A builder of welding cells supplies small fabricators who make trailer frames, racking and machine guards. It needs a floor-standing six-axis arc welding robot arm, complete with wire feeding and torch, to put into its own cells beside its own control cabinet and welding source. The torch must get inside frames and between clamps without its supply lines catching, and must survive the bumps that happen while an operator teaches a job. The air is full of fume, grinding dust and spatter.

When power fails, every axis must hold. A trapped person must be able to be freed with the mains off. After a shutdown the arm must resume without being taught again. The cells are assessed to ISO 10218.

The maker is a medium-sized machinery firm with machining, fitting and paint shops. It buys from foundries, forges, moulders, extruders, sheet and tube shops, gear cutters, heat treaters, printing services, circuit-board makers and drive suppliers.

| Need | Target or limit |
|---|---|
| Volume | 400 a year |
| Reach, waist axis to wrist centre | 1802 mm |
| Load at the wrist, torch included | 4 kg |
| Mass with welding equipment | at most 250 kg |
| Waist swing | at least ±150° |
| Speed, first three axes / last three | at least 150 / 300°/s |
| Repeatability at the wire | ±0.15 mm |
| Welding | 350 A, 1.2 mm wire |
| Side force at the wire tip | holds at 40 N, gives way below 80 N |
| Stop signal in a bump | before the wire moves 2 mm |
| Supply | 200 V three-phase, 3 kVA; air at 5 bar |
| Existing floor plate | four M16 on a 340 mm square |
| Works cost | at most €14,000 |

The designer's answer:

**1. What the reach does to the joints**

The worst case is the arm straight out with 4 kg on it. I work with estimated masses: upper arm 22 kg, elbow housing 25, forearm and wrist 14, head 6, feeder 6. The shoulder then holds 9.81 × (22×0.34 + 25×0.68 + 6×0.41 + 14×1.33 + 6×1.76 + 4×2.00) = about 630 N m. The links are 160 mm forward, 680 mm of upper arm, and a forearm of 934 with a rise of 230: 160 + 680 + √(934² + 230²) = 1802 mm.

A spring balancer would relieve the shoulder. A 1.6 kW motor behind 153:1 already gives 745 N m continuously, so the balancer would only add parts and cost.

**2. The torch cable goes through the forearm**

Carried outside, a 20 mm cable bent to three diameters makes a loop 120 mm across, which catches on clamps. I run it along the roll axis, between the wrist's prongs and down through a hollow spindle.

This decides the wrist. Motors behind the elbow would need concentric drive tubes in the same bore. Two 100 W motors go into the wrist body instead. They weigh 0.66 kg each and cost the elbow about 8 N m.

The feeder sits behind the elbow, in line with the forearm. On the floor it would have to push wire through well over a metre more of liner. Here it also takes 16 N m off the elbow.

**3. Six drives from four motor sizes**

Waist and shoulder share one motor, bend and twist another, which serves the cost limit. Continuous torque is about motor torque × ratio × efficiency (0.8 cycloidal, 0.7 strain wave), or the reducer's limit.

| Axis | Needed | Motor and ratio | Continuous / peak, N m |
|---|---|---|---|
| Waist | about 95 kg m² to swing | 6.1 N m, 135 | 655 / 1960 |
| Shoulder | 630 N m | 6.1 N m, 153 | 745 / 1960 |
| Elbow | 190 N m | 2.4 N m, 141 | 265 / 800 |
| Roll | 21 N m | 0.64 N m, 75 | 33 / 100 |
| Bend | 21 N m | 0.32 N m, 100 | 22 / 56 |
| Twist | 2 N m | 0.32 N m, 40 | 5 / 12 |

At its peak the waist reaches full speed in about 0.15 s, rotor inertia aside. The first three axes get cycloidal reducers for their shock loads, the wrist gets compact strain wave units. From waist to roll the reducers' own bearings carry the links; the bend has a second bearing in the far prong, and the twist's spindle runs in two of its own. The waist bearing allows 2450 N m of tilt; I estimate a peak of 2250, and about 190 more at full waist speed.

A waist motor on the axis would block the cables. It stands beside the axis and drives a hollow reducer through a spur pair, which leaves a 44 mm bore, 40 at its end grommets, for four cables.

**4. No play at the last gear**

The twist's spur pair comes after its reducer, so its play reaches the wire undivided. Ordinary play of 0.16 mm at a 32 mm pitch radius becomes 0.47 mm at the wire, 95 mm off the axis. That alone breaks ±0.15 mm. The pinion is therefore split, and a C-spring presses its halves on opposite flanks with 90 N, which keeps play out up to 2.9 N m at the spindle. The same play at the waist lies ahead of 36.75:1 and shrinks to 0.09 mm at the wrist.

**5. Iron below, aluminium above**

Base and turret are grey iron, cheap and stiff where mass does no harm. The housings carried by the shoulder are cast or milled aluminium; iron is 2.7 times as dense. The upper arm is a closed box 90 mm thick, about 174 deep at mid-span, with walls of 9 to 10. The shoulder's peak bends it to 1960 N m / 204 cm³ = about 10 MPa there, so stiffness sets its size.

Cast aluminium can't take the heads of fully tightened bolts. Hard steel rings spread them at shoulder, elbow and bend. Friction then carries the torque: at the shoulder 12 × 38 kN × 0.15 × 56 mm = 3800 N m, against 1960. A pilot centres each of these links, and two dowels in radial slots only clock it.

**6. A torch that gives way**

A rigid mount would bend the neck or load the wrist. Three ball-ended pins sit in cones, pressed by a 150 N spring and air at 3 bar on 738 mm², together 370 N. To tilt, the torch must lift the piston at its far edge: 370 × (9.7 + 24.5) / 254 = 50 N at the tip in the weakest direction and about 65 N in the strongest. The piston's cone opens a two-contact switch after 0.2 mm, which is 1.5 mm at the wire.

The cut-out's air line and the switch's lead bow 32 mm out from the holder's side. Bare, they would hook on clamps, so a milled aluminium cover with 2 mm walls closes over them and round the tool flange. Plastic would be lighter, but spatter would pit it.

**7. Cables that twist, and what ends the travel**

Cables are gripped on both sides of a joint and twist in the free length between. At the waist that is 170° over 580 mm, or 293° a metre; the cables allow 360. The wrist's leads lie in a loose coil round the torch cable's guide tube.

The controller ends all ranges. If it fails at the waist, a mild steel tongue meets a lug 2° beyond the range and bends, at an estimated 32 kN. With the motor off, it takes the arm's 400 J in about 13 mm and is then replaced. With the motor still pushing it bends farther; how far has yet to be worked out.

Every motor has a spring-applied brake. A guarded button on the turret releases one chosen brake from a standby battery in the cabinet. Three lithium cells on a card keep the encoders' count of turns.

**8. Making 400 a year**

- **Large housings and covers:** sand-cast, with 1.2° basic draft and 3 mm on machined faces. Patterns pay off at 400; die-casting dies for pieces this size would not. Welded housings would need fixtures, stress relief and the same machining.
- **Twist case, torch holder, loop cover:** milled from solid, because most of their faces are machined anyway; the cover's 2 mm walls are too thin for sand.
- **Gears and spindle:** turned and hobbed; the fast pinions are case-hardened.
- **Plates, lids, clamp rings, stop tongue:** laser-cut, with no tooling. The feeder bracket has one bend.
- **Hub covers:** spun, dished 26 mm to give the harness room to bend.
- **Cable guide:** printed in PA12, since its bore drifts sideways and can't be turned.
- **Bought:** motors, reducers, bearings, belts, seals, connectors, feeder and gas valve.

**9. Assembly and service**

1. Fit waist reducer and motor to the turret, lower it onto the base, and bolt the carrier from below.
2. Add the stop tongue, cable tube, shoulder drive and upper arm.
3. Build the elbow housing aside with its reducers and motors, then bolt it on.
4. Bolt on the forearm tube, coil the wrist's leads round the guide, and add the wrist body.
5. Hold the head between the prongs, push in the bend reducer, and screw up through the far bore. Add twist case and trunnion.
6. Fit the wrist motors and tension the belts by their slotted plates.
7. Pull in the harness untwisted at mid-range, close glands and covers, and grease with the outlets open.
8. Mount feeder, torch cable, holder and torch; set the switch, screw the cover over its lead and the air line, and gauge the origins.

The stop tongue, belts, cells and torch can be reached without parting a main joint.

**10. Check against the brief**

- **Volume:** not shown. The processes suit 400 a year, but the hours per arm have to be worked out against the shops' capacity.
- **Reach:** met, 1802 mm.
- **Load:** to be tested. On estimated masses every drive holds it, but the bend has only about 1 N m in hand for the torch cable's stiffness, and 4 kg may sit no farther than about 0.38 m from its axis. If the weighed head and torch need more than 22 N m, the bend needs a stronger motor.
- **Mass:** met, 223 kg with feeder and torch, against 250.
- **Waist swing:** met, ±170° against ±150°.
- **Speed:** to be tested. The drives are set for 170, 170 and 175°/s, then 340, 375 and 600. The motors run above their rated speed there, the bend's at 6250 rpm, so their speed limits and torque curves have to be checked first.
- **Repeatability:** to be tested.
- **Welding:** 350 A to be tested for heating; the tip takes 1.2 mm wire.
- **Side force:** to be tested. It comes to 50 to 65 N by calculation, before the seals' friction, the cable's stiffness and the torch's own weight. Without air the spring holds only about 20 N, so a pressure switch must stop the arm when the air fails; the model has none yet.
- **Stop signal:** to be tested. The tilt takes 1.5 mm at the wire, and the neck itself bends by about 0.4 mm under 50 N, which leaves almost nothing of the 2 mm. If that proves too little, the switch must be backed off by less than its present quarter turn.
- **Supply:** 200 V met; 3 kVA to be tested on the buyer's cycle, as the motors' ratings add up to 4350 W. Air is regulated down to 3 bar.
- **Floor plate:** met, four 18 mm holes on 340 mm.
- **Power failure and release:** brakes and release are provided; holding and release are to be tested.
- **Restart after shutdown:** to be tested for cell life.
- **ISO 10218:** missed. Only the waist has a hard stop, a trade for simpler castings that rests on the controller. If that fails, the shoulder or elbow can drive on into a person, so before release both need hard stops of their own that halt the loaded arm from full speed, which will make the castings dearer. Still to be worked out are lugs that leave the ranges of 245° and 273° free, and pieces that yield against them. At the shoulder, about 75 kg m² at 170°/s bring 330 J, with the arm's weight and perhaps the motor still pushing.
- **Dust and spatter:** to be tested.
- **Lines that catch:** to be tested. The torch cable is bare where it bows over the bend hub. The thin air line and the switch's lead, which go in among the clamps with the torch, lie under a smooth cover that stands 37 mm out from the holder; its 0.12 kg counts toward the 4 kg. At shoulder and elbow the harness loops stand out about 120 mm beyond the upper arm's glands. Whichever of these catches in a trial frame must get a guard.
- **Cost:** not costed; a priced parts list and the shop hours have to be set against €14,000 before release. Shared motors, sand castings and untooled sheet serve it.

One more doubt and one trade-off remain. The waist bearing has only 9 % in hand on tilt, and almost nothing at full waist speed. This stays open until the tilt is worked out from weighed masses; above 2450 N m, the waist needs a larger reducer or the arm gentler acceleration. The twist turns when the wrist bends, by a fortieth of the angle, and a bend of 90° would put the wire 3.7 mm out; the controller therefore turns the twist's motor through the same angle as the bend. The model doesn't yet have the hard stops at shoulder and elbow.

design.py (build123d, millimetres) builds the pieces and their assembly, and ends with product, the parts list, where each made piece names the folder of its shop programs. Its other words: bodies: what moves as one, the first standing still; joins: how the copies of a body hold; joints: a tree, each at 0 in the pose drawn; couples: gears, screws, belts and cables; cables: drawn only; order: each copy with the way it comes from, and how far; show: about six seconds of the product at work; stands: false if it is held, hung or bolted down; mounted: what a wall, door or bench holds; yearly: how many are made in a year; spec: the ratings, loads, sizes and flows of such a product; drives: what moves each axis; tools: tool points with their payload; tolerances: datums, sizes and fits that matter, by piece. Part 1 of 7:

FILE: design.py
"""Six-axis arc welding robot, 1802 mm reach, with the torch cable inside the forearm."""
import math
from functools import cache
from types import SimpleNamespace as Size

from build123d import *


# ---------------------------------------------------------------- axes and pose
SHOULDER_X, SHOULDER_Z = -160, 470
UPPER_ARM, RISE, FOREARM, TWIST_X = 680, 230, 934, -56
LEAN, PITCH = 52, 17.5  # upper arm back from upright, forearm above level

# ---------------------------------------------------------------- foundry and machine shop
DRAFT, STOCK, PRINT, LEAD_IN, REAMING = 1.2, 3, 30, 0.6, 0.2
SEAT_GRIP, SLIDING = 0.01, 0.02  # how tight a bearing's ring sits on its journal or in its seat, and the play of one that slides
WARM_GRIP, PLASTIC_GRIP = 0.03, 0.06  # a ring that stays tight in aluminium 38 K warmer, and metal pressed into an insulator
GAUGE_HOLE, DOWEL = (4, 5), (4, 12)  # each axis has a reamed hole in both its links, in line in the pose as drawn, for the origin gauge
SEAL_CHAMFER, SEAL_CORD = 2.1, 1.5  # an O-ring in the corner of a flange is squeezed by 18 %
THREAD_PITCH = {3: 0.5, 4: 0.7, 5: 0.8, 6: 1, 8: 1.25, 10: 1.5, 12: 1.5, 16: 1.5, 20: 1.5, 24: 1.5, 32: 1.5, 25.4: 1.27, 44.5: 1.41, 57.2: 1.59}  # from M12 the fine pitch of glands; connector shells
CLEARANCE = {3: 3.4, 4: 4.5, 5: 5.5, 6: 6.6, 8: 9, 10: 11, 16: 18}
CAP_HEAD = {3: 5.5, 4: 7, 5: 8.5, 6: 10, 8: 13, 10: 16, 16: 24}  # ISO 4762
HEX_KEY = {3: 2.5, 4: 3, 5: 4, 6: 5, 8: 6, 10: 8, 16: 14}
SHEET = 2

# ---------------------------------------------------------------- torsion cables over their jackets
HARNESS, POWER_CABLE, SIGNAL_CABLE, WRIST_LEAD = 19, 13, 10, 4  # some 60 cores with four screened groups; 4 x 2.5 mm2 and a brake pair; six screened pairs; six thin cores
CABLE_BEND, BUNDLE_BEND, HARNESS_LOOP = 3.2, 66, 332  # bend radius in diameters; that of the waist's bundle; how far the loops at shoulder and elbow stand out

# ---------------------------------------------------------------- servo motors, inside
MAIN_MOTOR = Size(watts=1600, torque=6.1, side=120, pilot=110, pcd=145, screw=8, flange=12, stator=110, brake=40, encoder=30, shaft=22, reach=45, key=6, end=6, grams=8400)
ELBOW_MOTOR = Size(watts=750, torque=2.4, side=80, pilot=70, pcd=90, screw=5, flange=8, stator=78, brake=32, encoder=22, shaft=19, reach=35, key=6, end=5, grams=3100)
ROLL_MOTOR = Size(watts=200, torque=0.64, side=60, pilot=50, pcd=70, screw=4, flange=7, stator=50, brake=40, encoder=24, shaft=11, reach=30, key=4, end=4, grams=1300)
WRIST_MOTOR = Size(watts=100, torque=0.32, side=40, pilot=30, pcd=46, screw=3, flange=6, stator=50, brake=28, encoder=22, shaft=8, reach=25, key=3, end=0, grams=660)
PILOT, COLLAR = 3, 4  # height of a motor's pilot, and of the collar on its shaft
LEAD_PLUG, PLUG_SEAT = (9.6, 13.8, 18), 8  # six poles at 4.2 pitch; 16.8 across its corners, it passes the tapped hole of an M20 gland

# ---------------------------------------------------------------- reducers, measured from the back of the case flange toward the output
WAIST_GEAR = Size(name="cycloidal reducer, hollow, size 100, 36.75 to 1, 980 N m, tilting moment 2450 N m", ratio=36.75, od=250, flange=20, body=210, back=22, front=46, face=50, out=176, pcd=232, n=16,
                  screw=8, out_pcd=140, out_n=12, out_screw=10, core=70, face_seal=88, bore=56, stub=92, stub_end=36, in_pcd=74, in_screw=6, grams=19500)
SHOULDER_GEAR = Size(name="cycloidal reducer, size 80, 153 to 1, 784 N m", ratio=153, od=190, flange=18, body=160, back=20, front=42, face=46, out=140, pcd=175, n=16, screw=8,
                     out_pcd=112, out_n=12, out_screw=10, dowel=(10, 30), dowels=(15, 195), core=40, face_seal=78, grams=9300)
ELBOW_GEAR = Size(name="cycloidal reducer, size 42, 141 to 1, 412 N m", ratio=141, od=160, flange=16, body=134, back=20, front=38, face=42, out=116, pcd=147, n=12, screw=6,
                  out_pcd=92, out_n=9, out_screw=8, dowel=(8, 24), dowels=(20, 180), core=30, face_seal=58, grams=6300)
ROLL_GEAR = Size(name="strain wave reducer, hollow, size 32, 50 to 1, 76 N m, with crossed roller bearing", ratio=50, od=142, flange=11, body=115, back=32, front=21, face=25, out=97, pcd=132, n=12,
                 screw=5, start=0, out_pcd=72, out_n=12, out_screw=5, core=44, face_seal=58, bore=36, stub=54, stub_end=40, in_pcd=45, in_screw=4, grams=3900)
BEND_GEAR = Size(name="strain wave reducer, flat, size 17, 80 to 1, high torque, 29 N m, sealed, with crossed roller bearing", ratio=80, od=80, flange=6, body=62, back=1, front=20, face=24, out=44, pcd=71, n=8,
                 screw=3, out_pcd=26, out_n=6, out_screw=5, dowel=DOWEL, dowels=(90, 270), core=12, grams=620)
TWIST_GEAR = Size(name="strain wave reducer, mini, size 14, 30 to 1, 4 N m, sealed", ratio=30, od=56, flange=5, body=43, back=1, front=44, face=49, out=30, pcd=50, n=4, screw=3,
                  out_pcd=20, out_n=4, out_screw=3, core=12, grams=340)
SOCKET = 3  # how deep an output flange sits in the link that it carries
SLOT_PLAY, SLOT_ROOM = 0.01, 1  # a dowel's radial slot is wider than the dowel by this share, and longer and deeper by this much
DOWEL_PLAY = 0.01  # of an h8 dowel that is pushed in by hand
CASE_POSITION, SEAT_POSITION = 0.02, 0.015  # position zones of the paired dowel holes at the twist case and at the cut-out seat

# ---------------------------------------------------------------- spur gears and belts
WAIST_MODULE, WAIST_PINION, WAIST_WHEEL, WAIST_FACE = 2, 24, 88, 16
ROLL_MODULE, ROLL_PINION, ROLL_WHEEL, ROLL_FACE = 1.5, 48, 72, 12
TWIST_MODULE, TWIST_PINION, TWIST_WHEEL, TWIST_FACE = 1, 48, 64, 10
BACKLASH = 0.08
# The twist pinion is a scissor gear. A C-spring, spread 2.5 by a pin in each half, presses the halves on opposite flanks of the wheel with 90 N, or 2.9 N m at the spindle.
# No play is left, and 0.1 of run-out changes that force by 3 %. The wheel is slid into the outer half, turned against the spring, and then pushed home.
PINION_SPLIT, PINION_SPIGOT, PINION_END, PINION_ROOM = 6.8, 30, 16, (42, 2.7)
SCISSOR = Size(r=18.25, width=4, t=2.5, spread=8, pin=(3, 5), pin_angle=7.5)  # spread: degrees, from free to fitted
CIRCLIP = Size(groove=28.6, slot=1.6, t=1.5, back=3.5, lug=5, gap=4.2)  # DIN 471, 30
PINION_SET = math.degrees(2 * BACKLASH / (TWIST_MODULE * TWIST_PINION / 2))
MITRE_TEETH, MITRE_FACE, MITRE_BACK, MITRE_HUB = 24, 5, 23, 18  # module 1
BELT_PITCH, BELT_WIDTH, BELT_Y = 3, 9, 74.5  # HTD 3M
SMALL_PULLEY, LARGE_PULLEY, PULLEY_HUB, PULLEY_LENGTH, PULLEY_BORE = 24, 30, 7.5, 20.5, 8
KEY, KEY_DEPTH, PULLEY_KEY, STEM_KEY, MITRE_PIN = 3, 1.8, 16, 8, (3, 16)  # keys as wide as the wrist motors' own, so that one pulley fits both; the cross pin of a mitre gear
KEY_TOP = PULLEY_BORE / 2 - KEY_DEPTH + KEY
BEND_BELT, BEND_SLOPE, TWIST_BELT, TWIST_SLOPE = 228, 12.5, 262, 10.7

# ---------------------------------------------------------------- base
DRUM_R, BASE_TOP, BASE_WALL = 153, 202, 14
FOOT, FOOT_H, ANCHOR_SPAN, CLAMP_SPAN = 400, 24, 340, (250, 360)
BASE_DECK = 143  # underside of the deck that carries the reducer
NOSE_W, NOSE_WALL, NOSE_TOP, NOSE_END, NOSE_SLOPE = 250, 12, 190, 276, (222, 128)  # the rear box, and the middle of its 45 degree face
INLET_PLATE, INLET_WINDOW, INLET_CORNER, INLET_SPAN = (124, 216), (84, 176), 6, 96
GASKET, GASKET_FREE, GASKET_SPACER = 2, 3, 10  # spacers let the screws squeeze the foam by a third
TUBE_D, TUBE_BORE, TUBE_FLANGE, TUBE_PCD, TUBE_TOP = 50, 44, 84, 68, 290
WAIST_CABLES = [(9.2, 5.3), (-9.2, 5.3), (0, 12.4), (0, -7.9)]  # where the two power cables, the signal cable and the harness lie in the tube
BASE_LOOP = [(0, 0, 106), (-105, -24, 57), (-30, -153, 7)]  # corners of their slack loop in the drum, from the tube to the clip
BASE_CLIP, GROMMET_BORE = Size(at=(104, 56), bore=35, reach=36), 40  # the clip alone holds the bundle in the base: it turns freely in the tube's grommets
CLIP_THREAD = 9  # deep, in the post of every cable clip
# The waist's hard stop. A mild steel tongue on the turret meets a cast lug on the base 2 degrees beyond the range, and bends in its own plane at about 32 kN.
# It takes the 400 J of the outstretched arm at full speed in 13, or 5 degrees more, and is then replaced
STOP_LUG, STOP_BOSS, STOP_GAP = [(-12.5, -152, 2), (12.5, -152, 2), (9, -129, 2), (-9, -129, 2)], (44, 19), 2
TONGUE = Size(y=134, z=281, t=15, tip=16, root=38, foot=(118, 38), screw=16, span=70)

# ---------------------------------------------------------------- turret
TURRET_Z, DRUM_TOP, TURRET_WALL = 213, 300, 12
CHAMBER_R, CHAMBER_TOP, DECK_TOP, SHELF_Z, SHELF_UNDER = 138, 266, 282, 292, 279
TURRET_NEAR, TURRET_FAR, TURRET_ROOF = -128, 46, 484
BARREL_R, BARREL_NEAR, BARREL_FAR, BARREL_ROOM = 110, -140, 58, 97
SHOULDER_MOTOR_Y, WAIST_MOTOR_ANGLE = -8, -21
CHEEK = [(33, 445), (86, 368), (122, 281)]  # the curved rear edge of the side walls
EAR_SPAN, EAR_Y, EAR_Z, EAR_T = 232, 144, 237, 14
EYE_X, EYE_Y, EYE_Z, EYE_BOSS = 20, (-123, 43), 480, (30, 44)
PANEL, PANEL_AT, PANEL_WINDOW = (76, 106), (-5, 363), (48, 76)
HARNESS_OUT, HARNESS_GLAND, TURRET_CLIP = (-100, 320), 32, Size(at=(0, 350), bore=27, reach=30)
ORIGIN_PAD, SHOULDER_PORT_ANGLE = (8, 222, 268), 226
BOX_FRONT, BOX_REAR, BOX_TOP, BOX_NEAR, BOX_FAR, BOX_WALL = 36, 218, 480, -114, 34, 5
BOX_PADS, BOX_PAD, BOX_PAD_Z, BOX_PAD_SPAN = (117, 180), (64, 24), 398, 42
BOX_FEET = [(x, y) for x in (180, 204) for y in (-103, 23)]
LID, LID_Z, LID_WINDOW, LID_SCREWS = (140, 172), 382, (108, 140), (126, 75)
CARD, CARD_SCREWS, CARD_T, CARD_CORNER, CARD_HOLE, STANDOFF = (100, 130), (90, 120), 1.6, 2, 3.2, 12
CELL_ROWS, HOLDER_PEG = (2, 22, 42), (-23.25, 6, 2.65)  # three AA holders on the card, each with two fixing holes
CARD_PLUGS = [(28, -56), (2, -56), (-14, -56), (-30, -56)]  # signal cable, two encoders, panel
SHOULDER_CAP = Size(r=BARREL_R, foot=97, top=86, height=73, round=16, flange=8, wall=5, pcd=207, screw=5, start=30)

# ---------------------------------------------------------------- upper arm
ARM_NEAR, ARM_FAR, ARM_WALL, ARM_EDGE, HUB_WALL = 82, 172, 9, 14, 25
ARM_HUBS = [Size(x=0, r=106, gear=SHOULDER_GEAR, mouth=140, cover=172), Size(x=UPPER_ARM, r=90, gear=ELBOW_GEAR, mouth=116, cover=148)]
CARRIER_RING_T, HUB_DISH, DISH_BEND = 5, 26, 6  # the hub covers are dished, which gives the harness room to bend
ARM_BACK, ARM_BELLY = [(40, 90), (365, 10), (640, 70)], [(700, -84), (330, -164), (-25, -101)]
HATCH, HATCH_AT, HATCH_WINDOW, HATCH_PAD = (122, 98), (338, -75), (86, 62), 3
ARM_BOSSES, ARM_BOSS_D, ARM_BOSS_H = [(522, -6), (548, -99)], 26, 11
ARM_CLIP = Size(at=(350, -70), bore=HARNESS, reach=36)  # holds the harness clear of the ribs

# ---------------------------------------------------------------- elbow housing
ELBOW_R, ELBOW_NEAR, ELBOW_ROOM, ELBOW_MOTOR_Y, NECK_Y, ELBOW_WALL = 90, -72, 66, 0, 62, 9
NECK = [(-58, -66, 0), (-174, 52, 50), (-202, 112, 40), (-204, 200, 0), (-150, 200, 0), (-140, 186, 0), (-96, 186, 14), (-44, 112, 60), (24, 84, 0)]
NECK_ROOM = [(-50, -30, 8), (-56, -48, 8), (-164, 60, 40), (-191, 114, 30), (-191, 156, 8), (-92, 160, 10), (-52, 102, 30), (-30, 60, 8)]
NECK_GLAND, HARNESS_IN, ELBOW_LUG = (-126, 102), (-150, 80), (-6, -96)
JUNCTION, JUNCTION_X, JUNCTION_TOP, JUNCTION_Y, JUNCTION_WINDOW = (120, 126), 120, 100, (-60, 46), (52, 88)
JUNCTION_PLATE, JUNCTION_AT, JUNCTION_GLAND = (74, 112), (139, 37), (107, -24)
BLOCK, BLOCK_FOOT, BLOCK_RISE, BLOCK_WALL, BLOCK_SCREWS = (46, 48, 22), (36, 20, 4), 11, 6, [(-10, 0), (10, 0)]  # the harness block
REGULATOR_AT = (78, 16)
ROLL_R, ROLL_SEAT, ROLL_REAR, LOBE_R, LOBE_FRONT, ROLL_MOTOR_ANGLE = 74, -222, -142, 48, -202, 10
ADAPTER_T, ADAPTER_SPIGOT, ADAPTER_PCD, ROLL_HUB = 8, 77, 88, 24
LINER_D, LINER_BORE, LINER_FLANGE, LINER_PCD, LINER_LENGTH = 35, 32, 62, 50, 126
GUIDE_D, GUIDE_BORE, GUIDE_RISE, GUIDE_LENGTH, GUIDE_NOSE, GUIDE_EARS, GUIDE_SHOE = 26, 23, 2.6, 360, 40, (60, 24, 6), (31.4, 116, 144)  # the torch cable's own tube
TORCH_CABLE, LEAD_R, LEAD_PITCH = 20, 13.7, 18  # the wrist's leads lie under the guide, so many degrees apart
HOOD_Z, HOOD_H, HOOD_X, HOOD_W, LAMP_X = 308, 30, (-243, -116), 142, -152
HOOD_SCREWS, HOOD_HOLE = [(x, y) for x in (-207, -174) for y in (-54, 54)], (-226, 316)
ORIGIN_BLOCK = [(-242, 160, 10), (-242, 96, 20), (-224, 64, 10), (-200, 64, 6), (-200, 86, 7), (-166, 86, 5), (-166, 114, 5), (-200, 118, 7), (-200, 160, 10)]
ORIGIN_T, ORIGIN_CRANK, ORIGIN_WEB, ORIGIN_SCREWS = 12, 26, (-217, -207), [(-174, 94), (-174, 106)]
ELBOW_CAP = Size(r=ELBOW_R, foot=72, top=54, height=70, round=12, flange=7, wall=4, pcd=164, screw=5, start=45)

# ---------------------------------------------------------------- forearm tube, measured from the elbow
TUBE_R, TUBE_ROOM, FLANGE_R, FLANGE_PCD, FLANGE_N, FLANGE_T, FLANGE_PILOT = 54, 47, 64, 117, 8, 14, 102
TUBE_FRONT, TUBE_COLLAR, TUBE_WEB, TUBE_PAD_X, HAND_HOLE = -518, -285, -268, -366, (-420, 48, 22)
HAND_COVER, HAND_COVER_Y, HAND_COVER_SCREWS = (66, 32), -56, [(-28.5, 0), (28.5, 0)]
WRIST_BLOCK, WEB_SPOT_FACE = (44, 17, 16), 19
COLLAR_HOLE_X = -256
FOREARM_CLIP, CLIP_FLAT, COIL_TURNS, COIL_PITCH = Size(bore=10, reach=17), 46, 2.75, 16  # the wrist's leads are coiled loosely from the guide's shoe to this clip

# ---------------------------------------------------------------- wrist body, measured from the bend axis
WRIST_ARC, WRIST_W, WRIST_Y, FORK_Y, BRIDGE_X = [(0, 0), (174, 53), (356, 66)], 110, 62, 39, 246
WRIST_ARCH = [(160, 6), (262, -18), (326, -62)]
MOTOR_BAY_Y, MOTOR_SEAT_Y, MOTOR_HOLE = 47, 55, 48
BAY_FLOOR, BULKHEAD = 33, (318, 326)  # they shut the motors and their plugs off from the fork
CABLE_SLEEVE = Size(bore=GUIDE_D + 1, d=30, seat=32, flange=36, overlap=12)  # takes the torch cable from the guide through the bulkhead
MOTOR_PLATE, MOTOR_PLATE_T, MOTOR_PLATE_SCREWS = (78, 50), 4, (63, 34)
COVER_H, COVER_FLANGE, COVER_WALL, COVER_W, COVER_END_R, COVER_SCREWS = 28, 5, 4, 84, 52, (0.15, 0.5, 0.86)
FAR_BEARING, FAR_BEARING_Y = (50, 65, 7), 50

# ---------------------------------------------------------------- head, measured from the bend axis
HEAD_Y, HEAD_R, HEAD_FOOT, CASE_TOP, CASE_BOTTOM, CASE_COVER = 36, 38, -128, -140, -200, 10
HEAD_STEM, HEAD_GUSSET, GUSSET_Y = [(-35, -10, 0), (-35, -132, 0), (44, -132, 0), (36, -10, 0)], [(-26, -60, 0), (-82, -132, 0), (-26, -132, 0)], 31
CASE_NOSE_R, CASE_REAR, CASE_W, CABLE_WAY, HEAD_PLUG = 47, 45, 84, 40, (6, -84)
CASE_RECESS, CASE_RECESS_AT, CASE_TROUGH, CASE_FLUTE = (44, 44), (12, -170), 10, ((-62, -167), 80, 12)
CASE_LONG_SCREWS, CASE_SHORT_SCREWS = [(33, -30), (33, 30)], [(-72, -36), (-72, 36)]
CASE_COVER_SCREWS, CASE_DOWELS = [(-96, 0), (-36, -35), (-36, 35)], [(-12, -35), (-12, 35)]
TRUNNION_SPIGOT, TRUNNION_PCD, TRUNNION_END, TRUNNION_COLLAR = 35, 42.5, 60, 54
SHAFT_BEARING, STEM_BEARING, SPINDLE_BEARING, SPINDLE_BEARING_Z = (8, 22, 7), (10, 30, 9), (45, 58, 7), -150
SHAFT_SEAL, SHAFT_SEAL_Y = (8, 18, 5), 36  # keeps the mitre gears' grease from the belt
SPINDLE_BORE, SPINDLE_PCD, SPINDLE_END, TWIST_GEAR_Z = 34, 42, -213, -196
WAVE_SPRING, WAVE_HEIGHT, PUSH_FIT = (45.2, 49, 0.8), 2, 0.004  # preloads the spindle's bearings by the upper inner ring, which slides on ground steel
RELIEF, STEM_FLOAT, CLAMP_RING = 0.5, 1, (14, 34.6, 1.5)  # a bore is this much wider on the way to a bearing's seat

# ---------------------------------------------------------------- torch, measured from the bend axis
TOOL_D, TOOL_END, TOOL_BORE, TOOL_WEB, AIR_Z = 94, -260, 54, 10, -236
HOLDER, HOLDER_X, HOLDER_END, HOLDER_SCREWS = (84, 60), -43, -405, [(-24, -19), (-24, 19)]
HOLDER_PLATE, HOLDER_PLATE_AT, HOLDER_HOLE = (46, 76), (-58, -316), (-22, -391)
LOOP_COVER = Size(front=36, width=32, z=(-389, -220), wall=2, foot=(50, 127, 3), foot_z=-325.5, screws=(42, 100))  # over the air line and the switch's lead
# Crash cut-out. A wave spring of 150 N and air at 3 bar on 738 mm2 of piston press the torch's three pins 3.2 deep into their seats with 370 N; without air the spring alone holds the torch.
# From 50 to 65 N across the tip the torch tilts, by 4 degrees at most; from 9 N m it turns, and from 370 N it is pushed in, by 5 at most. The wrist then bears up to 42 N m of bend and 9 of twist.
# Each of these lifts the piston, whose cone forces the switch open after 0.2, or 1.5 at the wire. The pins stand unevenly, so that the torch seats in one place only
CYLINDER, PISTON_STEM, PISTON_BORE, PISTON_Z, PISTON_GROOVES = 52, 42, 35, (-383.5, -370, -351.5), (-373.5, -355.5)
PISTON_NECK, SEAT_SPRING = Size(d=49, z=-377.5, width=2.5), Size(bore=43, d=51, free=24, fitted=13)
SWITCH = Size(d=8, pitch=0.75, ball=3, thread=(7, 36), length=42, travel=0.2)
SEAT_T, SEAT_OPENING, SEAT_PCD, SEAT_ANGLES, SEAT_CONE, SEAT_PIN = 8, 37, 42, (0, 125, 235), 8, (4, 12)
RING_D, RING_BORE, RING_GAP, CABLE_ROOM, CABLE_ROOM_END, AIR_WAY_X = 49, 31, 1.5, 44, -345, -14
SEAT_SCREWS, SEAT_DOWELS, HOLDER_DOWEL = [(x, y) for x in (-78, -8) for y in (-23, 23)], [(-8, -11), (-8, 11)], (-79, 23)
SEAT_Z = HOLDER_END + SEAT_T
SLEEVE_D, SLEEVE_GAP, SLEEVE_TOP, SLEEVE_END, TORCH_D, TORCH_END, NUT_END = 34, 5, -330, -440, 24, -462, -482
NUT_D, NUT_WAIST = (28, -464), (25, -471)  # the brass nut under its cover: diameters, and where each ends
NECK_D, NECK_WALL, NECK_TOP, NECK_KNEE, NECK_R, NECK_ANGLE, NECK_LEG, TIP = 15, 3, -448, -530, 80, 48, 32, 92
NECK_COVER, TORCH_TOP, CABLE_END = 16.5, -314, -288
CONNECTOR_FLANGE, CONNECTOR_SPIGOT, CONNECTOR_NOSE = (21.8, -468), (18, -426), (14, -416)  # the neck's plug: diameters, and where each ends
NOSE_GROOVE, KEY_Z, KEY_PIN, KEY_FLOOR = (11.7, -422, 2), -431, (4, 12), 7.1  # its O-ring and the pin that clocks it
TIP_SEAT, NOZZLE_SEAT, DIFFUSER_D, NOZZLE_THREAD, BELL_D = 24, (-14, -4, 8), 12, 22, 25  # along the neck, from its end

# ---------------------------------------------------------------- wire feeder, measured from the elbow
BRACKET_T, BRACKET_X, BRACKET_Y, BRACKET_WALL, BRACKET_TOP, BRACKET_LIP = 5, (124, 392), (-46, 30), (176, 304), 210, 132
BRACKET_SCREWS, FEEDER_SCREWS = [(x, y) for x in (140, 168) for y in (-32, 8)], [(190, 196), (290, 196), (290, 130)]
POWER_STUD, GAS_INLET = (152, 250), (150, 220)  # on the far side of the feeder
KNOBS_X, KNOB_Z, KNOB_TOP, FEED_MOTOR, FEEDER_PLUG_TURN = (168, 328), 302, 346, (222, 150), 30
GUARD_HOLES, PLUG_BOOT = [(222, 208), (246, 212), (304, 218)], (32, -76)
FEEDER_Y, FEED_ROLLS_X, FEED_ROLL, MANIFOLD_X, MANIFOLD_Y = (-14, BRACKET_Y[1]), (226, 270), 30, 358, (-24, -7, 10)


# ================================================================ places
def on_x(x, y, z, way=1):
    return Plane((x, y, z), x_dir=(0, 1, 0), z_dir=(way, 0, 0))


def on_y(x, y, z, way=1):
    return Plane((x, y, z), x_dir=(1, 0, 0), z_dir=(0, way, 0))


def on_z(x, y, z, way=1):
    return Plane((x, y, z), x_dir=(1, 0, 0), z_dir=(0, 0, way))


def polar(r, degrees):
    return r * math.cos(math.radians(degrees)), r * math.sin(math.radians(degrees))


def spots(plane, points):
    return [Plane(plane.from_local_coords(tuple(p)), x_dir=plane.x_dir, z_dir=plane.z_dir) for p in points]


def ring(plane, pcd, n, start=0):
    return spots(plane, [polar(pcd / 2, start + 360 * k / n) for k in range(n)])


def corners(plane, size, inset=0):
    return spots(plane, [(i * (size[0] / 2 - inset), j * (size[1] / 2 - inset)) for i in (-1, 1) for j in (-1, 1)])


def lifted(planes, height):
    return [p.offset(height) for p in planes]


def radial_y(x, y, z, r, degrees):
    """Looks outward from an axis that lies along y."""
    across, up = polar(1, degrees)
    return Plane((x, y, z), x_dir=(0, 1, 0), z_dir=(across, 0, up)).offset(r)


def radial_z(x, y, z, r, degrees):
    return Plane((x, y, z), x_dir=(0, 0, 1), z_dir=(*polar(1, degrees), 0)).offset(r)


def reverse(plane):
    return Plane(plane.origin, x_dir=plane.x_dir, z_dir=-plane.z_dir)


WORLD = Location()
ARM = Pos(SHOULDER_X, 0, SHOULDER_Z) * Rot(0, LEAN - 90, 0)
ELBOW = Pos((ARM * Pos(UPPER_ARM, 0, 0)).position) * Rot(0, PITCH, 0)
FORE = ELBOW * Pos(0, 0, RISE)
WRIST = FORE * Pos(-FOREARM, 0, 0)
HEAD = Pos(WRIST.position)

# Seats of the reducers (z toward the output) and of the motors (z along the shaft), each on its link.
WAIST_SEAT = on_z(0, 0, TURRET_Z, -1)
SHOULDER_SEAT = on_y(SHOULDER_X, ARM_NEAR + SOCKET - SHOULDER_GEAR.face, SHOULDER_Z)
ELBOW_SEAT = on_y(0, ARM_NEAR + SOCKET - ELBOW_GEAR.face, 0)
ROLL_PLANE = on_x(ROLL_SEAT, 0, RISE, -1)
BEND_SEAT = on_y(0, 2 - HEAD_Y - BEND_GEAR.face, 0)
TWIST_SEAT = on_z(0, 0, CASE_TOP + TWIST_GEAR.flange, -1)
WAIST_MOTOR_SEAT = on_z(*polar(WAIST_MODULE * (WAIST_PINION + WAIST_WHEEL) / 2, WAIST_MOTOR_ANGLE), SHELF_Z, -1)
SHOULDER_MOTOR_SEAT = on_y(SHOULDER_X, SHOULDER_MOTOR_Y, SHOULDER_Z)
ELBOW_MOTOR_SEAT = on_y(0, ELBOW_MOTOR_Y, 0)
LOBE_Y, LOBE_RISE = polar(ROLL_MODULE * (ROLL_PINION + ROLL_WHEEL) / 2, 180 - ROLL_MOTOR_ANGLE)
ADAPTER_SEAT = on_x(ROLL_REAR, LOBE_Y, RISE + LOBE_RISE)
ROLL_MOTOR_SEAT = reverse(ADAPTER_SEAT.offset(ADAPTER_T))
BEND_SPAN = BELT_PITCH * (BEND_BELT - (SMALL_PULLEY + LARGE_PULLEY) / 2) / 2
TWIST_SPAN = BELT_PITCH * (TWIST_BELT - SMALL_PULLEY) / 2
BEND_MOTOR_SEAT, TWIST_MOTOR_SEAT = [on_y(polar(span, slope)[0], way * MOTOR_SEAT_Y, polar(span, slope)[1], way) for span, slope, way in ((BEND_SPAN, BEND_SLOPE, -1), (TWIST_SPAN, TWIST_SLOPE, 1))]
WAIST_FACE_Z = TURRET_Z - WAIST_GEAR.face
ROLL_FACE_X = ROLL_SEAT - ROLL_GEAR.face
WRIST_REAR = FOREARM + TUBE_FRONT

# Faces that carry covers and plates.
INLET = Plane((NOSE_SLOPE[0], 0, NOSE_SLOPE[1]), x_dir=(1, 0, -1), z_dir=(1, 0, 1))
PANEL_SEAT = on_y(PANEL_AT[0], TURRET_NEAR, PANEL_AT[1], -1)
SHOULDER_CAP_SEAT, ELBOW_CAP_SEAT = on_y(SHOULDER_X, BARREL_NEAR, SHOULDER_Z, -1), on_y(0, ELBOW_NEAR, 0, -1)
LID_SEAT = on_x(BOX_REAR, (BOX_NEAR + BOX_FAR) / 2, LID_Z)
HATCH_SEAT = on_y(HATCH_AT[0], ARM_NEAR - HATCH_PAD, HATCH_AT[1], -1)
JUNCTION_SEAT = on_y(JUNCTION_AT[0], JUNCTION_Y[0], JUNCTION_AT[1], -1)
BLOCK_SEAT = on_y(JUNCTION_AT[0], JUNCTION_Y[1] - BLOCK_WALL, JUNCTION_AT[1], -1)
NECK_GLAND_SEAT = on_y(NECK_GLAND[0], -NECK_Y - 4, NECK_GLAND[1], -1)
LINER_SEAT = on_x(ROLL_REAR, 0, RISE)
HOLDER_PLATE_SEAT = on_y(HOLDER_PLATE_AT[0], -HOLDER[1] / 2, HOLDER_PLATE_AT[1], -1)
LID_SPOTS = [(i * LID_SCREWS[0] / 2, j * LID_SCREWS[1]) for i in (-1, 1) for j in (-1, 0, 1)]
INLET_SPOTS = [(i * (INLET_PLATE[0] / 2 - 9), j * (INLET_PLATE[1] / 2 - 9)) for i in (-1, 1) for j in (-1, 0, 1)]
INLET_HOLES = [(-23, 0, 20), (23, 0, 16)]  # glands of the feeder's supply cable and of the sensing lead
PANEL_HOLES, JUNCTION_HOLES = [(-10, 24, 16), (-10, -2, 12), (-10, -25, 12)], [(0, -14, 25.4), (0, 26, 16)]
EARTH, ELBOW_EARTH = on_z(130, 150, FOOT_H - 2), spots(BLOCK_SEAT, [(0, -19)])[0]
ARM_EARTH, PLATE_EARTH = on_y(0, ARM_NEAR + HUB_WALL, -28), (33, 21)
TONGUE_SEAT, TONGUE_SCREWS = on_y(0, TONGUE.y, TONGUE.z), [(k * TONGUE.span / 2, 0) for k in (-1, 1)]
NOSE_SIDE = Plane((0, -NOSE_W / 2, 0), x_dir=(1, 0, 0), z_dir=(0, *polar(1, 180 - DRAFT)))
BASE_CLIP_SCREW, FOREARM_CLIP_SCREW = spots(NOSE_SIDE, [BASE_CLIP.at])[0], on_z(TUBE_PAD_X, 0, -TUBE_R - 11, -1)
HAND_COVER_SEAT = on_y(HAND_HOLE[0], HAND_COVER_Y, 0, -1)
ELBOW_GAUGE_ANGLE, BEND_GAUGE_R, TWIST_GAUGE_ANGLE, TUBE_TURN = 65, 46, 135, 45
WRIST_PORT = Plane((WRIST_ARC[2][0], 0, WRIST_ARC[2][1]), x_dir=(0, 1, 0), z_dir=(2, 0, 1)).offset(WRIST_W / 2 + 1.5)
COLLAR_HOLE = Plane((COLLAR_HOLE_X, 0, 0), x_dir=(1, 0, 0), z_dir=(0, *polar(1, 180 - TUBE_TURN))).offset(FLANGE_R)
NECK_BEND = polar(NECK_R, -NECK_ANGLE)
NECK_END = Plane((TWIST_X + NECK_R - NECK_BEND[0], 0, NECK_KNEE + NECK_BEND[1]), x_dir=(0, 1, 0), z_dir=(-NECK_BEND[1], 0, -NECK_BEND[0])).offset(NECK_LEG)


def wrist_arc():
    return Edge.make_three_point_arc(*WRIST_ARC)


def cover_spots(way, stations=COVER_SCREWS):
    arc, out = wrist_arc(), WRIST_W / 2 - 6.5
    points = [arc.position_at(t) + arc.tangent_at(t).rotate(Axis.Z, 90) * side * out for t in stations for side in (-1, 1)]
    return [on_y(p.X, way * WRIST_Y, p.Y, way) for p in points]


# ================================================================ sketches and bodies
def outline(points):
    """A polygon; a third number rounds that corner."""
    with BuildSketch() as sketch:
        Polygon(*[p[:2] for p in points], align=None)
        for x, y, *r in points:
            if r and r[0]:
                fillet(sketch.vertices().sort_by_distance((x, y, 0))[0], r[0])
    return upright(sketch.face())


def upright(face):
    return face if face.normal_at().Z > 0 else -face


def oblong(at, size, r=0):
    return outline([(at[0] + i * size[0] / 2, at[1] + j * size[1] / 2, r) for i, j in ((-1, -1), (1, -1), (1, 1), (-1, 1))])


def between(x0, x1, z0, z1, r=0):
    return oblong(((x0 + x1) / 2, (z0 + z1) / 2), (abs(x1 - x0), abs(z1 - z0)), r)


def disc(at, r):
    return Face(Wire.make_circle(r, Plane((*at, 0))))


def slot(at, length, width, turn=0):
    with BuildSketch() as sketch:
        with Locations(at):
            SlotOverall(length, width, rotation=turn)
    return sketch.face()


def prism(face, plane, height, draft=0, edge=0):
    """The outline raised from the plane, narrowing by the draft, with its far edge rounded."""
    base = plane * face
    with BuildPart() as body:
        extrude(base if height > 0 else -base, abs(height), taper=draft)
        if edge:
            fillet(body.faces().sort_by(Axis(plane.origin, plane.z_dir * height))[-1].edges(), edge)
    return body.part.solid()


def slab(face, near, far, edge=0, parting=0, draft=DRAFT):
    """A side view (x, z) drawn out to both sides of the parting, with draft."""
    plane = on_y(0, parting, 0, -1)
    return prism(face, plane, parting - near, draft, edge).fuse(prism(face, plane, parting - far, draft, edge))


def pad(face, y, height, edge=0, draft=3):
    """A side view (x, z) that stands out from a wall at y."""
    return prism(face, on_y(0, y, 0, -1), -height, draft, edge)


def spun(profile, plane=Plane.XY):
    """A half section (r, z) revolved about the plane's axis."""
    return Solid.revolve(Plane.XZ * outline(profile), 360, Axis.Z).moved(plane.location)


def rod(plane, d, z0, z1):
    return Solid.make_cylinder(d / 2, abs(z1 - z0), plane.offset(min(z0, z1)))


def taper(plane, d, z0, z1):
    """A round boss or core print, d at z0, that narrows toward z1."""
    start = plane.offset(z0)
    return Solid.make_cone(d / 2, d / 2 - abs(z1 - z0) * math.tan(math.radians(2 * DRAFT)), abs(z1 - z0), start if z1 > z0 else reverse(start))


def stepped(*steps):
    """Half section of a round piece: (d, z0, z1) along the outside, then back along the bore."""
    points = [(d / 2, z) for d, z0, z1 in steps for z in (z0, z1)]
    return [p for k, p in enumerate(points) if p != points[k - 1]]


def broken(profile, size=0.5):
    """The same half section with its square outer corners chamfered as lead-ins."""
    area = sum(a[0] * b[1] - a[1] * b[0] for a, b in zip(profile, profile[1:] + profile[:1]))
    points = []
    for before, here, after in zip(profile[-1:] + profile[:-1], profile, profile[1:] + profile[:1]):
        a, b = Vector(*before[:2]) - Vector(*here[:2]), Vector(*after[:2]) - Vector(*here[:2])
        square = abs(a.normalized().dot(b.normalized())) < 0.2 and a.cross(b).Z * area < 0
        if square and here[0] and len(here) == 2 and min(a.length, b.length) > 2.4 * size:
            points += [(round(here[0] + v.X, 3), round(here[1] + v.Y, 3)) for v in (a.normalized() * size, b.normalized() * size)]
        else:
            points.append(here)
    return points


def gear_outline(module, teeth):
    """Involute teeth, 20 degrees; a tooth points along x."""
    pitch = module * teeth / 2
    base, root, tip = pitch * math.cos(math.radians(20)), pitch - 1.25 * module, pitch + module
    involute = lambda r: math.degrees(math.tan(a := math.acos(min(base / r, 1))) - a)
    half = lambda r: math.degrees((math.pi * module / 2 - BACKLASH) / (2 * pitch)) + involute(pitch) - involute(r)
    low = max(base, root + 0.25 * module)
    edges = []
    for k in range(teeth):
        at = lambda r, side, k=k: polar(r, 360 * k / teeth + side * half(max(r, low)))
        edges += [Edge.make_line(at(root, -1), at(low, -1)), Edge.make_three_point_arc(at(low, -1), at(pitch, -1), at(tip, -1)), Edge.make_line(at(tip, -1), at(tip, 1)),
                  Edge.make_three_point_arc(at(tip, 1), at(pitch, 1), at(low, 1)), Edge.make_line(at(low, 1), at(root, 1)), Edge.make_line(at(root, 1), at(root, -1, k + 1))]
    return Wire(edges)


# ================================================================ machined features
# Each one cuts the part that is being built, along -z of its plane, and is noted for that piece's program.
CUTS = []


def cut(tools, kind, **sizes):
    CUTS.append(Size(kind=kind, **sizes))
    add(tools, mode=Mode.SUBTRACT)


def turned(profile, plane=Plane.XY):
    CUTS.append(Size(kind="turn", profile=profile, plane=plane))
    add(spun(profile, plane))


def dished(profile):
    """The half section of a spun sheet: outward along its inside, and back."""
    CUTS.append(Size(kind="spin", profile=profile))
    add(spun(profile))


def contoured(face, plane, depth):
    CUTS.append(Size(kind="contour", face=face, plane=plane, depth=depth, note="outside"))
    add(prism(face, plane, -depth))


def faced(plane, size, note, above=12, walls=False):
    cut(prism(oblong((0, 0), size, 31.5 if walls else 0), plane, above), "face", plane=plane, size=size, above=above, walls=walls, note=note)


def bored(plane, d, depth, note, above=0, fit=False, lead=0):
    lead = lead or LEAD_IN * fit
    mouth = [(d / 2, -lead), (d / 2 + lead, 0)] if lead else [(d / 2, above)]
    cut(spun([(0, -depth), (d / 2, -depth), *mouth, (0, above)], plane), "bore", plane=plane, d=d, depth=depth, above=above, lead=lead, note=note)


def chamfered(plane, d, size, note):
    cut(spun([(0, -size), (d / 2, -size), (d / 2 + size, 0), (0, 0)], plane), "lead-in", plane=plane, d=d, lead=size, note=note)


def slotted(plane, length, width, depth, note):
    """A slot as wide as its cutter, from the plane's origin along x to an open end."""
    cut(prism(slot((length / 2, 0), length + width, width), plane, -depth), "slot", plane=plane, length=length, width=width, depth=depth, note=note)


def spigot(plane, d, height, outer, note):
    section = [(d / 2, 0), (outer / 2, 0), (outer / 2, height + 12), (d / 2 - LEAD_IN, height + 12), (d / 2 - LEAD_IN, height), (d / 2, height - LEAD_IN)]
    cut(spun(section, plane), "spigot", plane=plane, d=d, height=height, outer=outer, note=note)


def undercut(plane, d, outer, width, note):
    cut(spun(stepped((outer, -width, 0), (d, 0, -width)), plane), "undercut", plane=plane, d=d, outer=outer, width=width, note=note)


def pocket(plane, face, depth, note):
    cut(prism(face, plane, -depth), "pocket", plane=plane, face=face, depth=depth, note=note)


def drill_point(d, jig):
    """The jigs' drills are ground to 118 degrees, the mill's to 140."""
    return d / 2 * math.tan(math.radians(31 if jig else 20))


def drilled(planes, d, depth, note, above=0, flat=False, ream=False, jig=False):
    point = 0 if flat else drill_point(d, jig)
    floor = [(0, -depth - 1 - point), ((d - REAMING) / 2, -depth - 1), ((d - REAMING) / 2, -depth)] if ream and not jig else [(0, -depth - point)]
    tool = spun([*floor, (d / 2, -depth), (d / 2, above), (0, above)])
    cut([tool.moved(p.location) for p in planes], "drill", planes=planes, d=d, depth=depth, above=above, flat=flat, ream=ream, jig=jig, note=note)


def tapped(planes, d, depth, note, above=0, through=0, jig=False, pitch=0):
    """Threads lie at their major diameter; through: the tap drill goes on so far."""
    pitch = pitch or THREAD_PITCH[d]
    core, deep = round((d - pitch) * 10 + 0.01) / 10, through or depth + 3 * pitch
    tool = spun([(0, -deep - drill_point(core, jig)), (core / 2, -deep), (core / 2, -depth), (d / 2, -depth), (d / 2, above), (0, above)])
    cut([tool.moved(p.location) for p in planes], "tap", planes=planes, d=d, pitch=pitch, core=core, depth=depth, deep=deep, above=above, jig=jig, note=note)


def sunk(planes, screw, depth, head, note):
    """Clearance holes with counterbores for cap screws."""
    drilled(planes, CAP_HEAD[screw] + 1, head, "counterbores, " + note, flat=True)
    drilled(lifted(planes, -head), CLEARANCE[screw], depth - head, note)


def countersunk(planes, d, note):
    """Pointed 90 degree seats."""
    cone = spun([(0, -d / 2), (d / 2, 0), (0, 0)])
    cut([cone.moved(p.location) for p in planes], "countersink", planes=planes, d=d, note=note)


def gauge_hole(plane):
    drilled([plane], *GAUGE_HOLE, "hole for the origin gauge", above=1, ream=True, jig=True)


def dowel_holes(planes, depth=DOWEL[1] / 2):
    drilled(planes, DOWEL[0], depth, "dowels", ream=True)


def hobbed(module, teeth, z0, z1):
    gaps = Face(Wire.make_circle(module * (teeth / 2 + 3)), [gear_outline(module, teeth)])
    cut(Solid.extrude(gaps.moved(Pos(0, 0, z0)), (0, 0, z1 - z0)), "hob", module=module, teeth=teeth, z0=z0, z1=z1)


def keyway(motor, z0, z1):
    reach = motor.shaft / 2 + 0.4 * motor.key + 0.3  # DIN 6885
    cut(prism(between(0, reach, -motor.key / 2, motor.key / 2), Plane.XY.offset(z0), z1 - z0), "broach", width=motor.key, reach=reach, z0=z0, z1=z1)


def motor_seat(seat, motor, seal=None, wall=0, depth=0, lead_in=True):
    """Pilot, shaft seal and tapped holes for a servo motor."""
    plane = reverse(seat)
    bored(plane, motor.pilot, PILOT + 1, "motor pilot", fit=lead_in)
    if seal:
        bored(plane.offset(-PILOT - 1), seal[1], seal[2], "seat of the input seal", fit=True)
        bored(plane.offset(-PILOT - 1 - seal[2]), seal[1] - 10, wall - PILOT - seal[2], "way for the input gear")
    tapped(ring(plane, motor.pcd, 4, 45), motor.screw, depth or 2.25 * motor.screw, "motor screws")


def case_bolts(seat, gear):
    return ring(seat, gear.pcd, gear.n, getattr(gear, "start", 180 / gear.n))


def output_bolts(plane, gear):
    return ring(plane, gear.out_pcd, gear.out_n)


def output_dowels(plane, gear):
    return spots(plane, [polar(gear.out_pcd / 2, angle) for angle in gear.dowels])


def dowel_slots(plane, gear):
    """The pilot alone centres a link on its reducer. The dowels only clock it, each in a radial slot."""
    d, length = gear.dowel
    planes = [Plane(plane.location * Rot(0, 0, angle) * Pos(gear.out_pcd / 2, 0)) for angle in gear.dowels]
    size = {"length": d + SLOT_ROOM, "width": d * (1 + SLOT_PLAY), "depth": length / 2 + SLOT_ROOM}
    face = slot((0, 0), size["length"], size["width"])
    cut([prism(face, p, size["depth"]) for p in planes], "dowel slot", planes=[reverse(p) for p in planes], **size, note="dowel slots")


WAIST_SEAL, SHOULDER_SEAL, ELBOW_SEAL, ROLL_SEAL = (TUBE_D, 72, 8), (SHOULDER_GEAR.core, 62, 7), (ELBOW_GEAR.core, 47, 7), (LINER_D, 52, 7)
PINION_SEAL = (ROLL_HUB, 35, 7)


# ================================================================ base
def base_nose(inset, bottom):
    """The rear box: a plan with draft under a top that slopes at 45 degrees."""
    top, reach = NOSE_TOP - inset, sum(NOSE_SLOPE) - inset * math.sqrt(2)
    plan = prism(between(40, NOSE_END - inset, inset - NOSE_W / 2, NOSE_W / 2 - inset, 22 - inset), on_z(0, 0, bottom), BASE_TOP - bottom, DRAFT)
    side = outline([(0, -60), (reach + 60, -60), (reach - top, top, 34 - inset), (0, top)])
    return plan & prism(side, on_y(0, NOSE_W, 0, -1), 2 * NOSE_W)


@cache
def base_body():
    well, deck = DRUM_R - BASE_WALL, WAIST_FACE_Z + SOCKET + STOCK
    with BuildPart() as body:
        add(prism(oblong((0, 0), (FOOT, FOOT), 30), on_z(0, 0, -STOCK), FOOT_H + STOCK, 3, 5))
        add(prism(between(100, NOSE_END + 10, -NOSE_W / 2 - 10, NOSE_W / 2 + 10, 28), on_z(0, 0, -STOCK), FOOT_H + STOCK, 3, 5))
        add(spun([(0, 0), (DRUM_R + 16, 0), (DRUM_R + 15, FOOT_H - 1), (DRUM_R + 4, FOOT_H + 1, 10), (DRUM_R, BASE_TOP, 3), (0, BASE_TOP)]))
        add(base_nose(0, 0))
        add(spun([(0, deck), (well - 3, deck, 6), (well, BASE_TOP + 1), (0, BASE_TOP + 1)]), mode=Mode.SUBTRACT)  # well for the reducer
        add(prism(oblong((0, 2 - well), STOP_BOSS, 6), on_z(0, 0, deck - 2), BASE_TOP - deck + 2, 2))
        add(prism(outline(STOP_LUG), on_z(0, 0, BASE_TOP - 4), TURRET_Z - STOP_GAP - BASE_TOP + 4, 2))
    return body.part


@cache
def base_core():
    r, floor = DRUM_R - BASE_WALL, -STOCK - PRINT
    with BuildPart() as core:
        add(spun([(0, floor), (r + 2, floor), (r + 4, -STOCK), (r, BASE_DECK + 2, 10), (94, BASE_DECK + 2), (90, BASE_DECK - STOCK), (22, BASE_DECK - STOCK), (21, BASE_TOP - 10), (0, BASE_TOP - 10)]))
        add(base_nose(NOSE_WALL, -STOCK) - rod(Plane.XY, 2 * DRUM_R + 2, BASE_DECK, BASE_TOP))
        add(prism(between(40, NOSE_END - NOSE_WALL, NOSE_WALL - NOSE_W / 2, NOSE_W / 2 - NOSE_WALL, 10), on_z(0, 0, -STOCK), -PRINT, DRAFT))
        add(prism(oblong((NOSE_SLOPE[0], 0), (INLET_WINDOW[0] * math.sqrt(0.5), INLET_WINDOW[1]), 10), on_z(0, 0, 70), 105, DRAFT))
    return core.part

@cache
def make_base():
    gear, deck, under = WAIST_GEAR, on_z(0, 0, WAIST_FACE_Z + SOCKET), on_z(0, 0, BASE_DECK, -1)
    with BuildPart() as base:
        add(base_body())
        add(base_core(), mode=Mode.SUBTRACT)
        drilled(corners(on_z(0, 0, FOOT_H), CLAMP_SPAN), 9, FOOT_H + STOCK + 1, "dowel and clamp holes", jig=True)
        bored(deck, gear.body + 8, 0, "deck", above=STOCK + 1)
        bored(deck, gear.out, SOCKET, "pilot of the waist reducer", fit=True)
        bored(deck.offset(-SOCKET), TUBE_D, WAIST_FACE_Z - BASE_DECK + STOCK + 1, "seat of the cable tube")
        drilled(output_bolts(reverse(under).offset(WAIST_FACE_Z - BASE_DECK), gear), CLEARANCE[gear.out_screw], WAIST_FACE_Z - BASE_DECK + STOCK + 1, "carrier bolts")
        drilled(corners(on_z(0, 0, FOOT_H), (ANCHOR_SPAN, ANCHOR_SPAN)), 32, 2, "spot faces of the anchors", flat=True)
        drilled(corners(on_z(0, 0, FOOT_H - 2), (ANCHOR_SPAN, ANCHOR_SPAN)), CLEARANCE[16], FOOT_H + STOCK, "M16 anchors")
        faced(on_z(40, 0, 0, -1), (FOOT + 100, FOOT + 10), "foot")
        bored(under, gear.out_pcd + 36, 0, "seat of the carrier bolts", above=STOCK + 1)
        chamfered(under, TUBE_D, SEAL_CHAMFER, "room for the tube's O-ring")
        tapped(ring(under, TUBE_PCD, 4, 45), 5, 10, "cable tube screws", jig=True)
        tapped(spots(INLET, INLET_SPOTS), 5, 9, "inlet plate screws", through=18, jig=True)
        drilled([EARTH], 16, 0, "bright spot for the earth lug", above=3, flat=True)
        tapped([EARTH], 6, 12, "earth screw")
        drilled([BASE_CLIP_SCREW], CLEARANCE[6], NOSE_WALL + 2, "screw of the cable clip", above=1, jig=True)
        gauge_hole(on_x(-DRUM_R, 0, BASE_TOP - 10, -1))
    return base.part


# ================================================================ turret
def turret_flare(inset):
    """The drum rises at the front and flares into the shoulder barrel."""
    return spun([(0, 250), (DRUM_R - inset - 1, 250), (DRUM_R - inset - 1, 340, 55), (260 - inset, 425), (260 - inset, 600), (0, 600)])


@cache
def turret_body():
    axis = on_y(SHOULDER_X, 0, SHOULDER_Z, -1)
    with BuildSketch() as cheek:
        with BuildLine():
            ThreePointArc(*CHEEK)
            Polyline(CHEEK[2], (-20, CHEEK[2][1]), (-110, 500), (-104, 560), (0, TURRET_ROOF), (CHEEK[0][0], TURRET_ROOF), CHEEK[0])
        make_face()
        fillet(cheek.vertices().sort_by_distance((0, TURRET_ROOF, 0))[0], 30)
    front = outline([(-215, 260), (10, 260), (10, 420), (-100, 500), (-215, 420)])
    with BuildPart() as body:
        add(spun([(0, 200), (DRUM_R, 200), (DRUM_R, DRUM_TOP + 3, 18), (0, DRUM_TOP + 3)]) & slab(between(-170, 170, TURRET_Z - 2 * STOCK, DRUM_TOP + 2), -160, 160))
        add(slab(front, TURRET_NEAR, TURRET_FAR) & turret_flare(0))
        add(slab(upright(cheek.face()), TURRET_NEAR, TURRET_FAR))
        add(spun([(0, -BARREL_FAR), (BARREL_R + 1, -BARREL_FAR, 4), (BARREL_R + 3, 0), (BARREL_R, STOCK - BARREL_NEAR), (0, STOCK - BARREL_NEAR)], axis))
        add(slab(between(60, BOX_REAR, SHELF_UNDER - 2, SHELF_Z + 2 * STOCK, 4), BOX_NEAR - 1, BOX_FAR + 1))  # floor of the motor box
        add(slab(oblong((0, EAR_Z), (EAR_SPAN, EAR_T + 5), 6), -EAR_Y, EAR_Y, 3))  # lifting ears
        add(slab(between(-DRUM_R - ORIGIN_PAD[0], 10 - DRUM_R, *ORIGIN_PAD[1:], 3), -14, 14, 2))
        add(slab(between(EYE_X - 20, EYE_X + 20, EYE_Z - EYE_BOSS[1], TURRET_ROOF + 0.5, 3), EYE_Y[0] - 16, EYE_Y[1] + 16)
            & prism(slot((EYE_X, sum(EYE_Y) / 2), EYE_Y[1] - EYE_Y[0] + EYE_BOSS[0], EYE_BOSS[0], 90), Plane.XY.offset(400), 100))
        foot = TONGUE.z - TONGUE.foot[1] / 2
        add(pad(between(-90, 90, EAR_Z + 12, DRUM_TOP + 30), 160, TONGUE.y + STOCK - 160), mode=Mode.SUBTRACT)  # flat for the stop tongue's foot
        add(pad(between(-50, 50, 190, foot, 6), 160, TONGUE.y - STOP_GAP - 160), mode=Mode.SUBTRACT)  # room for it to bend
    return body.part


@cache
def turret_core():
    axis, near, far = on_y(SHOULDER_X, 0, SHOULDER_Z), TURRET_NEAR + TURRET_WALL, TURRET_FAR - 10
    seat, pilot, pad_y = SHOULDER_SEAT.origin.Y, SHOULDER_GEAR.body / 2 - STOCK, SHOULDER_MOTOR_Y - STOCK
    inside = outline([(-190, DECK_TOP), (20, DECK_TOP), (20, 462), (-40, 496), (-190, 400)])
    mouth = outline([(0, DECK_TOP), (36, DECK_TOP), (40, SHELF_Z + STOCK), (BOX_REAR + PRINT, SHELF_Z + STOCK), (BOX_REAR + PRINT, 468), (0, 468)])
    with BuildPart() as core:
        add((slab(inside, near, far) & turret_flare(TURRET_WALL)) - rod(axis, 2 * BARREL_R - 2, -200, 100))
        add(slab(mouth, near, far))
        add(spun([(0, BARREL_NEAR - PRINT), (BARREL_ROOM - 1, BARREL_NEAR - PRINT), (BARREL_ROOM, BARREL_NEAR - STOCK), (BARREL_ROOM, -2, 4), (81, -2), (79, pad_y), (22, pad_y), (22, 14), (pilot, 14, 2), (pilot, seat + STOCK),
                  (95, seat + STOCK), (95, BARREL_FAR), (94, BARREL_FAR + PRINT), (0, BARREL_FAR + PRINT)], axis))
        add(pad(oblong((-72, 425), (70, 56), 12), -28, -74, draft=0))  # way for the shoulder motor's leads
        r, top = WAIST_GEAR.body / 2 - STOCK, TURRET_Z + WAIST_GEAR.back
        chamber = spun([(0, 170), (r, 170), (r, top), (CHAMBER_R, top, 6), (CHAMBER_R, CHAMBER_TOP, 6), (24, CHAMBER_TOP), (24, DECK_TOP + 10), (0, DECK_TOP + 10)])
        add(chamber & slab(between(-170, 170, TURRET_Z - PRINT, 400), -160, TONGUE.y - TURRET_WALL))
        add(rod(WAIST_MOTOR_SEAT, 60, -12, 52))
        add(pad(oblong(PANEL_AT, PANEL_WINDOW, 8), near + 2, -PRINT, draft=DRAFT))
    return core.part
